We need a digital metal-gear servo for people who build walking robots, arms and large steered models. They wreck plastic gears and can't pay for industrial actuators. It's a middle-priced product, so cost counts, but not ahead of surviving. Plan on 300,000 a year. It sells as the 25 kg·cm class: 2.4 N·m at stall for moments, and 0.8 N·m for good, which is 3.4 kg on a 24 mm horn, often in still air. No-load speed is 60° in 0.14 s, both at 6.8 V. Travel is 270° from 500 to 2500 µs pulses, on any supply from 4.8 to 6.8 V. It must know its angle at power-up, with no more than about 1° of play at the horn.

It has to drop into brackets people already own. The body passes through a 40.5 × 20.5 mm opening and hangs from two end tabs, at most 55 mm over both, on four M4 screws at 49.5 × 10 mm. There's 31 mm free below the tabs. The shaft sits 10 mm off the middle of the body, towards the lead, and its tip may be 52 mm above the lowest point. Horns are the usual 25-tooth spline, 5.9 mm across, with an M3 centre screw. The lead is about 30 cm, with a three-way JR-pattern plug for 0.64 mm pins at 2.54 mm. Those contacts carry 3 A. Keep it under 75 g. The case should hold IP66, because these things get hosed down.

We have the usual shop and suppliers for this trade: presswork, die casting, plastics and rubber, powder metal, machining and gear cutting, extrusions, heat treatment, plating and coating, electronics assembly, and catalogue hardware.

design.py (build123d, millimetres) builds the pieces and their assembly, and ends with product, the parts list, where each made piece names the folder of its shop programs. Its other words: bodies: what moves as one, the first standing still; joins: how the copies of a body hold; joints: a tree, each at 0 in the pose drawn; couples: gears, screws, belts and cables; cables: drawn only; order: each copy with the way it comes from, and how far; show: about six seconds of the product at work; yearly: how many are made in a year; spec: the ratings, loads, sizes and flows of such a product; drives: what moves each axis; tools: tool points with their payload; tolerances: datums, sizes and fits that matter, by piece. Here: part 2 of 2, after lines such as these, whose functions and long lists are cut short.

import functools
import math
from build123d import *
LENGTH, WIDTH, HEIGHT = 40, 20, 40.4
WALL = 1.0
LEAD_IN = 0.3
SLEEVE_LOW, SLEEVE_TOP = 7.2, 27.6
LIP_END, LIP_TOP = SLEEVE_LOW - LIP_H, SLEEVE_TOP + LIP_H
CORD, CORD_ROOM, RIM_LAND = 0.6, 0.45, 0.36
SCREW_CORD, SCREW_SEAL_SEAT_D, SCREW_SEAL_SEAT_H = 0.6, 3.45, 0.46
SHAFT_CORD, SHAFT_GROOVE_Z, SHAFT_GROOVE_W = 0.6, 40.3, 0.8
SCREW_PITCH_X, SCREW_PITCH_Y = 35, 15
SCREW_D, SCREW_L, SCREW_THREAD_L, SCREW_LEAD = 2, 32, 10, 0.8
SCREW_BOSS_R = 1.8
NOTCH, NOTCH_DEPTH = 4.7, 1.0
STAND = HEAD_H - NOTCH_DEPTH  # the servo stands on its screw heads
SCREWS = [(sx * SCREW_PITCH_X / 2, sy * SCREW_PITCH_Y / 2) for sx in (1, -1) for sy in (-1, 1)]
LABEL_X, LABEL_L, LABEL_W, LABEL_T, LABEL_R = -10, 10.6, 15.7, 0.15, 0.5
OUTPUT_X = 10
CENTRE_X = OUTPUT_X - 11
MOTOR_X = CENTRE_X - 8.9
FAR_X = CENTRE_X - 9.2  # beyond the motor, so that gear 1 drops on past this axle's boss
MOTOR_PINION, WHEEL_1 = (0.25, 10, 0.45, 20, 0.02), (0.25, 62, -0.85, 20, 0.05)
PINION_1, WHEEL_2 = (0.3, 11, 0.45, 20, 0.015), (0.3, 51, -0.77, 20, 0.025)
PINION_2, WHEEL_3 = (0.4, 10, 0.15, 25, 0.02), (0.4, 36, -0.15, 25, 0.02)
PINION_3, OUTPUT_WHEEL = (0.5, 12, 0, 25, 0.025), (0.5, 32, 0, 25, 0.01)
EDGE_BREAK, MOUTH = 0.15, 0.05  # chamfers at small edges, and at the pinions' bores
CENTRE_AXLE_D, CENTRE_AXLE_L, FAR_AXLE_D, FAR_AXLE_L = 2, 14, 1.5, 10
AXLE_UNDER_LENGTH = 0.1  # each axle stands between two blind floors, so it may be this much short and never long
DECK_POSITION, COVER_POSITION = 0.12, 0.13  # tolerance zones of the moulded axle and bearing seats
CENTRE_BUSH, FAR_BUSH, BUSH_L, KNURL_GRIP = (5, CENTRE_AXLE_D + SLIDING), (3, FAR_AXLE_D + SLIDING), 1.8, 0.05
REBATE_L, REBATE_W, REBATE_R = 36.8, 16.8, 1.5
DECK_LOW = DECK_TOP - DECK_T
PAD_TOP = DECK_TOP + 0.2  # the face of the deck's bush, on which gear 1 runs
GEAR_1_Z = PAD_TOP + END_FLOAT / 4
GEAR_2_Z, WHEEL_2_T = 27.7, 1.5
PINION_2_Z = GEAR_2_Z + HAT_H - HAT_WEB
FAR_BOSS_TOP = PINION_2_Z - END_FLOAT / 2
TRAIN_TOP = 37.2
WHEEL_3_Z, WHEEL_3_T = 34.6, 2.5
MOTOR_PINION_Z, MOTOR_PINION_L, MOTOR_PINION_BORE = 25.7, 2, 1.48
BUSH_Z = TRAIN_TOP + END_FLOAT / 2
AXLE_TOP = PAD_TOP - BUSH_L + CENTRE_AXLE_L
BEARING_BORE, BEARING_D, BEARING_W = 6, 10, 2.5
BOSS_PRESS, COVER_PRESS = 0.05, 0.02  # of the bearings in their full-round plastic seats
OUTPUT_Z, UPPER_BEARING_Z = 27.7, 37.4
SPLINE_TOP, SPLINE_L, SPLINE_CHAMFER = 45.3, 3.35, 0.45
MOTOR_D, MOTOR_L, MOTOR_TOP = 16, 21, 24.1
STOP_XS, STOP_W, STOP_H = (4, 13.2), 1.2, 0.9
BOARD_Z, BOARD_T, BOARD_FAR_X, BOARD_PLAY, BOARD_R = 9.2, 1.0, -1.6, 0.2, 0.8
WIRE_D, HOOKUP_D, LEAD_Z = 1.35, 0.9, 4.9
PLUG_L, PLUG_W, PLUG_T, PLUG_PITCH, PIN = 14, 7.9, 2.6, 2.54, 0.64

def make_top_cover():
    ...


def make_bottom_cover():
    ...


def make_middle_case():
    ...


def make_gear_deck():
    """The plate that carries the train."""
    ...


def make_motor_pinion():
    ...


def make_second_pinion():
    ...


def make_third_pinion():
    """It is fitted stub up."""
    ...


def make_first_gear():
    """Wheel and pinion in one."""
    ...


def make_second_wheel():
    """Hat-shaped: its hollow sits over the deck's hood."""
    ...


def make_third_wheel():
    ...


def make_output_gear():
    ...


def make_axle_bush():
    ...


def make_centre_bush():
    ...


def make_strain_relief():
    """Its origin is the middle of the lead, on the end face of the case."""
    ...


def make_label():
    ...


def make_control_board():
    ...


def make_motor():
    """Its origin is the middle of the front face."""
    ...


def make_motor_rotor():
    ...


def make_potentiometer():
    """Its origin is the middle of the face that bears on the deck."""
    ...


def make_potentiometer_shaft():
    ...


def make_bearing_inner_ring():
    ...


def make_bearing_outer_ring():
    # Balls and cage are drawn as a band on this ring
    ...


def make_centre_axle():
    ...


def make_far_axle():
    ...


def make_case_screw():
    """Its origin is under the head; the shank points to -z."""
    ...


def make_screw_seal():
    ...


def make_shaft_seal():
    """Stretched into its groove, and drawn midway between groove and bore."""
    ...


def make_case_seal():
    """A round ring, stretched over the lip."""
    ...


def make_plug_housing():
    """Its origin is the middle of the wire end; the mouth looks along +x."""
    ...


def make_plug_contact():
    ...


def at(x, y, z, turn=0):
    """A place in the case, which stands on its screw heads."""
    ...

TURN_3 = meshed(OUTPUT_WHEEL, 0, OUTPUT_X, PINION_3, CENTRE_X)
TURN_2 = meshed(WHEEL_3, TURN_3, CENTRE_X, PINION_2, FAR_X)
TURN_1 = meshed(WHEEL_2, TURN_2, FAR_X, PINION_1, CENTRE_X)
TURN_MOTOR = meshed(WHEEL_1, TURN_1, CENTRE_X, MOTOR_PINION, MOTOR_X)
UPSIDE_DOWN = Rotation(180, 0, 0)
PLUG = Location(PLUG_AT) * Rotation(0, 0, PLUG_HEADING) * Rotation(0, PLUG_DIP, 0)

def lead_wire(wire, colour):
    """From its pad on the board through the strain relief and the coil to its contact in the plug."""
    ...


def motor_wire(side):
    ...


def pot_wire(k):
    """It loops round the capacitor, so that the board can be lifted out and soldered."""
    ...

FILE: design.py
if __name__ == "__main__":
    inner_ring, outer_ring, centre_bush = make_bearing_inner_ring(), make_bearing_outer_ring(), make_centre_bush()
    screw, screw_seal, case_seal, contact = make_case_screw(), make_screw_seal(), make_case_seal(), make_plug_contact()
    assembly = Compound(children=[
        at(0, 0, 0) * make_middle_case(),  # Middle case-1
        at(0, 0, 0) * make_gear_deck(),  # Gear deck-1
        at(0, 0, 0) * make_top_cover(),  # Top cover-1
        at(0, 0, 0) * make_bottom_cover(),  # Bottom cover-1
        at(LABEL_X, 0, HEIGHT - LABEL_T) * make_label(),  # Label-1
        at(0, 0, SLEEVE_LOW - CORD_ROOM / 2) * case_seal,  # Case seal-1
        at(0, 0, SLEEVE_TOP + CORD_ROOM / 2) * case_seal,  # Case seal-2
        *[at(x, y, NOTCH_DEPTH) * UPSIDE_DOWN * screw for x, y in SCREWS],  # Case screw
        *[at(x, y, NOTCH_DEPTH + SCREW_SEAL_SEAT_H / 2) * screw_seal for x, y in SCREWS],  # Screw seal
        at(MOTOR_X, 0, MOTOR_TOP) * make_motor(),  # Motor-1
        at(MOTOR_X, 0, MOTOR_TOP) * make_motor_rotor(),  # Motor rotor-1
        at(MOTOR_X, 0, MOTOR_PINION_Z, TURN_MOTOR) * make_motor_pinion(),  # Motor pinion-1
        at(CENTRE_X, 0, AXLE_TOP) * make_centre_axle(),  # Centre axle-1
        at(FAR_X, 0, AXLE_TOP) * make_far_axle(),  # Far axle-1
        at(FAR_X, 0, BUSH_Z) * make_axle_bush(),  # Axle bush-1
        at(CENTRE_X, 0, PAD_TOP) * UPSIDE_DOWN * centre_bush,  # Centre bush-1
        at(CENTRE_X, 0, BUSH_Z) * centre_bush,  # Centre bush-2
        at(CENTRE_X, 0, GEAR_1_Z, TURN_1) * make_first_gear(),  # First gear-1
        at(FAR_X, 0, GEAR_2_Z, TURN_2) * make_second_wheel(),  # Second wheel-1
        at(FAR_X, 0, PINION_2_Z, TURN_2) * make_second_pinion(),  # Second pinion-1
        at(CENTRE_X, 0, WHEEL_3_Z, TURN_3) * make_third_wheel(),  # Third wheel-1
        at(CENTRE_X, 0, TRAIN_TOP, TURN_3) * UPSIDE_DOWN * make_third_pinion(),  # Third pinion-1
        at(OUTPUT_X, 0, OUTPUT_Z) * make_output_gear(),  # Output gear-1
        *[at(OUTPUT_X, 0, z) * inner_ring for z in (OUTPUT_Z, UPPER_BEARING_Z)],  # Bearing inner ring
        *[at(OUTPUT_X, 0, z) * outer_ring for z in (OUTPUT_Z, UPPER_BEARING_Z)],  # Bearing outer ring
        at(OUTPUT_X, 0, SHAFT_GROOVE_Z + SHAFT_GROOVE_W / 2) * make_shaft_seal(),  # Shaft seal-1
        at(OUTPUT_X, 0, DECK_LOW) * make_potentiometer(),  # Potentiometer-1
        at(OUTPUT_X, 0, DECK_LOW) * make_potentiometer_shaft(),  # Potentiometer shaft-1
        at(0, 0, BOARD_Z) * make_control_board(),  # Control board-1
        at(LENGTH / 2, 0, LEAD_Z) * make_strain_relief(),  # Strain relief-1
        PLUG * make_plug_housing(),  # Plug housing-1
        *[PLUG * Location((0, k * PLUG_PITCH, 0)) * contact for k in (1, 0, -1)],  # Plug contact
    ])

UP, DOWN = [0, 0, 1], [0, 0, -1]
BLACK = "#1d1d20 plastic"
MOTOR = "brushed DC motor 16 x 21, three poles, neodymium magnet, 6.8 V 20700 rpm, 0.91 ohm, 13.4 mN m at 4.4 A"
POT = "servo potentiometer 5k linear, 11 x 10, endless, 300 degrees of track"
BEARING = "ball bearing MR106 6 x 10 x 2.5"
STEEL = "case-hardening steel 16MnCr5"
DECK_SEATS = [[CENTRE_X, 0, PAD_TOP - BUSH_L / 2], [OUTPUT_X + (BEARING_BORE + BOSS_PRESS) / 2, 0, OUTPUT_Z + BEARING_W / 2], [FAR_X, 0, FAR_BOSS_TOP - BUSH_L / 2]]
COVER_SEATS = [[x, 0, BUSH_Z + BUSH_L / 2] for x in (CENTRE_X, OUTPUT_X, FAR_X)]


def hinge(name, x, z, **more):
    return {"name": name, "type": "hinge", "on": "case", "moves": name, "at": [x, 0, z + STAND], "axis": UP, **more}


def mesh(follows, follower, follower_copy, drive, driver, driver_copy):
    return {"follows": follows, "drive": drive, "ratio": -driver[1] / follower[1], "between": [follower_copy, driver_copy]}


def axle_pin(diameter, length):
    return f"hardened dowel pin {diameter} m6 x {length}, steel, ground to length +0/-{AXLE_UNDER_LENGTH}, chamfers {EDGE_BREAK}"


def four(name):
    return [f"{name}-{k}" for k in range(1, 5)]


product = {
    "name": "25 kg cm digital metal-gear servo",
    "yearly": 300000,
    "pieces": {
        "Top cover": {"folder": "top_cover", "material": "PA6-GF30", "finish": BLACK},
        "Bottom cover": {"folder": "bottom_cover", "material": "PA6-GF30", "finish": BLACK},
        "Gear deck": {"folder": "gear_deck", "material": "PA6-GF30", "finish": BLACK},
        "Middle case": {"folder": "middle_case", "material": "aluminium 6063-T6", "finish": "#9c1230 anodised aluminium"},
        "Label": {"folder": "label", "material": "PET", "finish": "#de837c plastic"},
        "Strain relief": {"folder": "strain_relief", "material": "rubber NBR", "finish": "black rubber"},
        "Motor pinion": {"folder": "motor_pinion", "material": "brass C360", "finish": "brass"},
        "First gear": {"folder": "first_gear", "material": STEEL, "finish": "steel"},
        "Second wheel": {"folder": "second_wheel", "material": "brass C360", "finish": "brass"},
        "Second pinion": {"folder": "second_pinion", "material": STEEL, "finish": "blackened steel"},
        "Third wheel": {"folder": "third_wheel", "material": "phosphor bronze", "finish": "bronze"},
        "Third pinion": {"folder": "third_pinion", "material": STEEL, "finish": "blackened steel"},
        "Output gear": {"folder": "output_gear", "material": "brass C260", "finish": "brass"},
        "Axle bush": {"folder": "axle_bush", "material": "brass C360", "finish": "brass"},
        "Centre bush": {"folder": "centre_bush", "material": "brass C360", "finish": "brass"},
        "Control board": {"folder": "control_board", "material": "FR4", "finish": "green plastic"},
        "Motor": {"bought": MOTOR, "material": "steel", "finish": "zinc steel", "grams": 11},
        "Motor rotor": {"bought": MOTOR, "material": "steel", "finish": "steel", "grams": 5.5},
        "Potentiometer": {"bought": POT, "material": "PBT-GF30", "finish": "black plastic", "grams": 0.8},
        "Potentiometer shaft": {"bought": POT, "material": "acetal (POM)", "finish": "black plastic", "grams": 0.1},
        "Bearing inner ring": {"bought": BEARING, "material": "bearing steel 100Cr6", "finish": "steel", "grams": 0.2},
        "Bearing outer ring": {"bought": BEARING, "material": "bearing steel 100Cr6", "finish": "steel", "grams": 0.4},
        "Centre axle": {"bought": axle_pin(CENTRE_AXLE_D, CENTRE_AXLE_L), "material": "bearing steel 100Cr6", "finish": "steel", "grams": 0.35},
        "Far axle": {"bought": axle_pin(FAR_AXLE_D, FAR_AXLE_L), "material": "bearing steel 100Cr6", "finish": "steel", "grams": 0.14},
        "Case screw": {"bought": "thread-forming pan head screw for plastics 2 x 32, cross recess, black zinc", "material": "steel", "finish": "blackened steel", "grams": 0.8,
                       "threads": [{"male": True, "d": SCREW_D, "pitch": -SCREW_LEAD, "from": [0, 0, SCREW_THREAD_L - SCREW_L], "to": [0, 0, -SCREW_L]}]},
        "Screw seal": {"bought": "O-ring 2 x 0.6 NBR", "material": "rubber NBR", "finish": "black rubber", "grams": 0.003},
        "Shaft seal": {"bought": "O-ring 5 x 0.6 NBR", "material": "rubber NBR", "finish": "black rubber", "grams": 0.006},
        "Case seal": {"bought": "O-ring 34 x 0.6 silicone, 50 Shore A", "material": "silicone", "finish": "#c8642a rubber", "grams": 0.04},
        "Plug housing": {"bought": "JR servo plug housing, 3 ways, 2.54 pitch", "material": "PA6", "finish": "#2a2a2e plastic", "grams": 0.2},
        "Plug contact": {"bought": "crimp socket contact 2.54, gold plated, 3 A", "material": "phosphor bronze", "finish": "gold", "grams": 0.06},
    },
    "bodies": {
        "case": ["Middle case-1"],
        "output": ["Output gear-1", "Bearing outer ring-1", "Bearing inner ring-2", "Potentiometer shaft-1"],
        "gear 3": ["Third wheel-1", "Third pinion-1"],
        "gear 2": ["Second wheel-1", "Second pinion-1"],
        "gear 1": ["First gear-1"],
        "motor": ["Motor rotor-1", "Motor pinion-1"],
    },
    # The centre axle and the lower bearing's outer ring are sliding fits, and shut in; the potentiometer's blade is keyed between the ribs of its slot
    "joins": [
        ["Motor pinion-1", "Motor rotor-1", "press"],
        ["Second pinion-1", "Second wheel-1", "press"],
        ["Third pinion-1", "Third wheel-1", "press"],
        ["Far axle-1", "Gear deck-1", "press"],
        ["Axle bush-1", "Top cover-1", "press"],
        ["Centre bush-1", "Gear deck-1", "press"],
        ["Centre bush-2", "Top cover-1", "press"],
        ["Bearing inner ring-1", "Gear deck-1", "press"],
        ["Bearing inner ring-2", "Output gear-1", "press"],
        ["Bearing outer ring-2", "Top cover-1", "press"],
        ["Motor-1", "Middle case-1", "glue"],
        ["Potentiometer-1", "Gear deck-1", "glue"],
        ["Label-1", "Top cover-1", "glue"],
        *[[f"Plug contact-{k}", "Plug housing-1", "snap"] for k in (1, 2, 3)],
    ],
    "joints": [
        hinge("output", OUTPUT_X, UPPER_BEARING_Z, range=[-135, 135]),  # the controller's range, inside the potentiometer's track; there is no hard stop
        hinge("gear 3", CENTRE_X, WHEEL_3_Z),
        hinge("gear 2", FAR_X, PINION_2_Z),
        hinge("gear 1", CENTRE_X, GEAR_1_Z),
        hinge("motor", MOTOR_X, MOTOR_TOP),
    ],
    "couples": [
        mesh("gear 3", PINION_3, "Third pinion-1", "output", OUTPUT_WHEEL, "Output gear-1"),
        mesh("gear 2", PINION_2, "Second pinion-1", "gear 3", WHEEL_3, "Third wheel-1"),
        mesh("gear 1", PINION_1, "First gear-1", "gear 2", WHEEL_2, "Second wheel-1"),
        mesh("motor", MOTOR_PINION, "Motor pinion-1", "gear 1", WHEEL_1, "First gear-1"),
    ],
    # The bridge holds the motor to 4.4 A, or 13.4 mN m: x 276 x 0.70 for teeth, plain bores and seal = 2.6 N m at stall, of which 2.4 is declared and a third is for good.
    # At 2.4 N m the roots of the output wheel and wheels 3 and 2 carry 175, 205 and 180 MPa, about 0.6 of yield; stall is for moments only.
    # 20700 rpm / 276 = 450 degrees a second before drag, of which 430 is declared, or 0.14 s for 60
    "drives": [{"joint": "output", "by": ["Motor-1", "Motor rotor-1"], "rated": 0.8, "peak": 2.4, "speed": 430, "brake": False}],
    "tools": [{"on": "Output gear-1", "at": [OUTPUT_X, 0, SPLINE_TOP + STAND], "payload_kg": 3.4}],  # what the rated torque lifts on a 24 mm horn, with the shaft level
    # Rails: V+, 4.8 to 6.8 V from the host, at stall 2.9 A mean in pulses of 4.4 A, by the plug (3 A for good) and the red and brown 22 AWG wires to J1;
    #        3.3 V, 10 mA, from regulator U2 for controller U1 and the potentiometer.
    # Current: U1 reads shunt R10 and chops the bridge at 4.4 A, at stall and on reversal, and on a low supply sooner, so that current times duty
    #        never passes 2.9 A. After 2 s at either limit, or when its own temperature sensor reads 70 C, it falls back to the 1.36 A of the rated torque.
    # Potentiometer: 3.3 V, wiper and ground by three red wires to RV1; the wiper goes through a filter to an analogue input of U1.
    # Command: 500 to 2500 us pulses by the orange wire, which R11 holds low when it is open, to U1
    # No holding brake, fuse, fan or stop button: the two low switches short the motor to stop it, and the host can cut V+.
    # The lead is one flat ribbon, drawn as three round wires
    "cables": [
        lead_wire(-1, "#5a2a26 plastic"), lead_wire(0, "#dc2a22 plastic"), lead_wire(1, "#f39430 plastic"),
        motor_wire(-1), motor_wire(1),
        *[pot_wire(k) for k in range(3)],
    ],
    # The gears are greased before the cover goes on, and the wires are threaded and soldered before the board goes in; neither has a step
    # The output gear slips over its bearing, is turned until the potentiometer's blade finds the slot, and is pressed home; either way round will do.
    "order": [
        {"put": ["Middle case-1"]},
        {"group": "deck unit", "steps": [{"put": ["Gear deck-1"]}, {"put": ["Centre bush-1", "Far axle-1"], "from": UP, "travel": 8}]},
        {"put": ["@deck unit"], "from": UP, "travel": 10},
        {"put": ["Centre axle-1"], "from": UP, "travel": 16},
        {"put": ["First gear-1"], "from": UP, "travel": 15},
        {"put": ["Bearing outer ring-1", "Bearing inner ring-1"], "from": UP, "travel": 14},
        {"group": "motor unit", "steps": [{"put": ["Motor-1", "Motor rotor-1"]}, {"put": ["Motor pinion-1"], "from": UP, "travel": 5}]},
        {"put": ["@motor unit"], "from": DOWN, "travel": 28},
        {"put": ["Potentiometer-1", "Potentiometer shaft-1"], "from": DOWN, "travel": 32},
        {"put": ["Output gear-1"], "from": UP, "travel": 14},
        {"group": "second gear", "steps": [{"put": ["Second wheel-1"]}, {"put": ["Second pinion-1"], "from": UP, "travel": 5}]},
        {"put": ["@second gear"], "from": UP, "travel": 14},
        {"group": "third gear", "steps": [{"put": ["Third wheel-1"]}, {"put": ["Third pinion-1"], "from": DOWN, "travel": 5}]},
        {"put": ["@third gear"], "from": UP, "travel": 18},
        {"put": ["Bearing outer ring-2", "Bearing inner ring-2"], "from": UP, "travel": 10},
        {"put": ["Shaft seal-1"], "from": UP, "travel": 8},
        {"put": ["Case seal-2"], "from": UP, "travel": 20},
        {"group": "cover unit", "steps": [{"put": ["Top cover-1"]}, {"put": ["Axle bush-1", "Centre bush-2"], "from": DOWN, "travel": 15}]},
        {"put": ["@cover unit"], "from": UP, "travel": 20},
        {"put": ["Control board-1"], "from": DOWN, "travel": 20},
        {"put": ["Case seal-1"], "from": DOWN, "travel": 8},
        {"group": "bottom unit", "steps": [{"put": ["Bottom cover-1"]}, {"put": ["Strain relief-1"], "from": UP, "travel": 8}]},
        {"put": ["@bottom unit"], "from": DOWN, "travel": 12},
        {"put": four("Screw seal"), "from": DOWN, "travel": 5},
        {"put": four("Case screw"), "from": DOWN, "travel": 35},
        {"put": ["Label-1"], "from": UP, "travel": 8},
        {"group": "plug", "steps": [{"put": ["Plug housing-1"]},
                                    {"put": [f"Plug contact-{k}" for k in (1, 2, 3)], "from": list(-Plane(PLUG).x_dir), "travel": PLUG_L}]},
        {"put": ["@plug"], "from": UP, "travel": 20},
    ],
    "show": [
        {"move": {"output": 135}, "seconds": 1.2},
        {"move": {"output": -135}, "seconds": 2},
        {"move": {"output": 45}, "seconds": 1.2},
        {"move": {"output": -45}, "seconds": 0.8},
        {"move": {"output": 0}, "seconds": 0.8},
    ],
    # The seats that set the gears' centres are placed from the centre axle's seat
    "tolerances": {
        "Gear deck": {"datums": [[STOP_XS[0], REBATE_W / 2 - WALL, DECK_LOW], DECK_SEATS[0], DECK_SEATS[1]],
                      "features": [{"at": seat, "position": DECK_POSITION} for seat in DECK_SEATS]},
        "Top cover": {"datums": [[SCREW_PITCH_X / 2 - SCREW_BOSS_R + LEAD_IN, SCREW_PITCH_Y / 2, LIP_TOP], COVER_SEATS[0], COVER_SEATS[1]],
                      "features": [{"at": seat, "position": COVER_POSITION} for seat in COVER_SEATS]},
    },
    "spec": {"grams": 60, "volts": 6.8, "ip": 66, "size": [None, None, SPLINE_TOP + STAND],
             "mates": [["Output gear-1", "M3"]], "loads": [{"joint": "output", "newton_metres": 2.4}]},
}
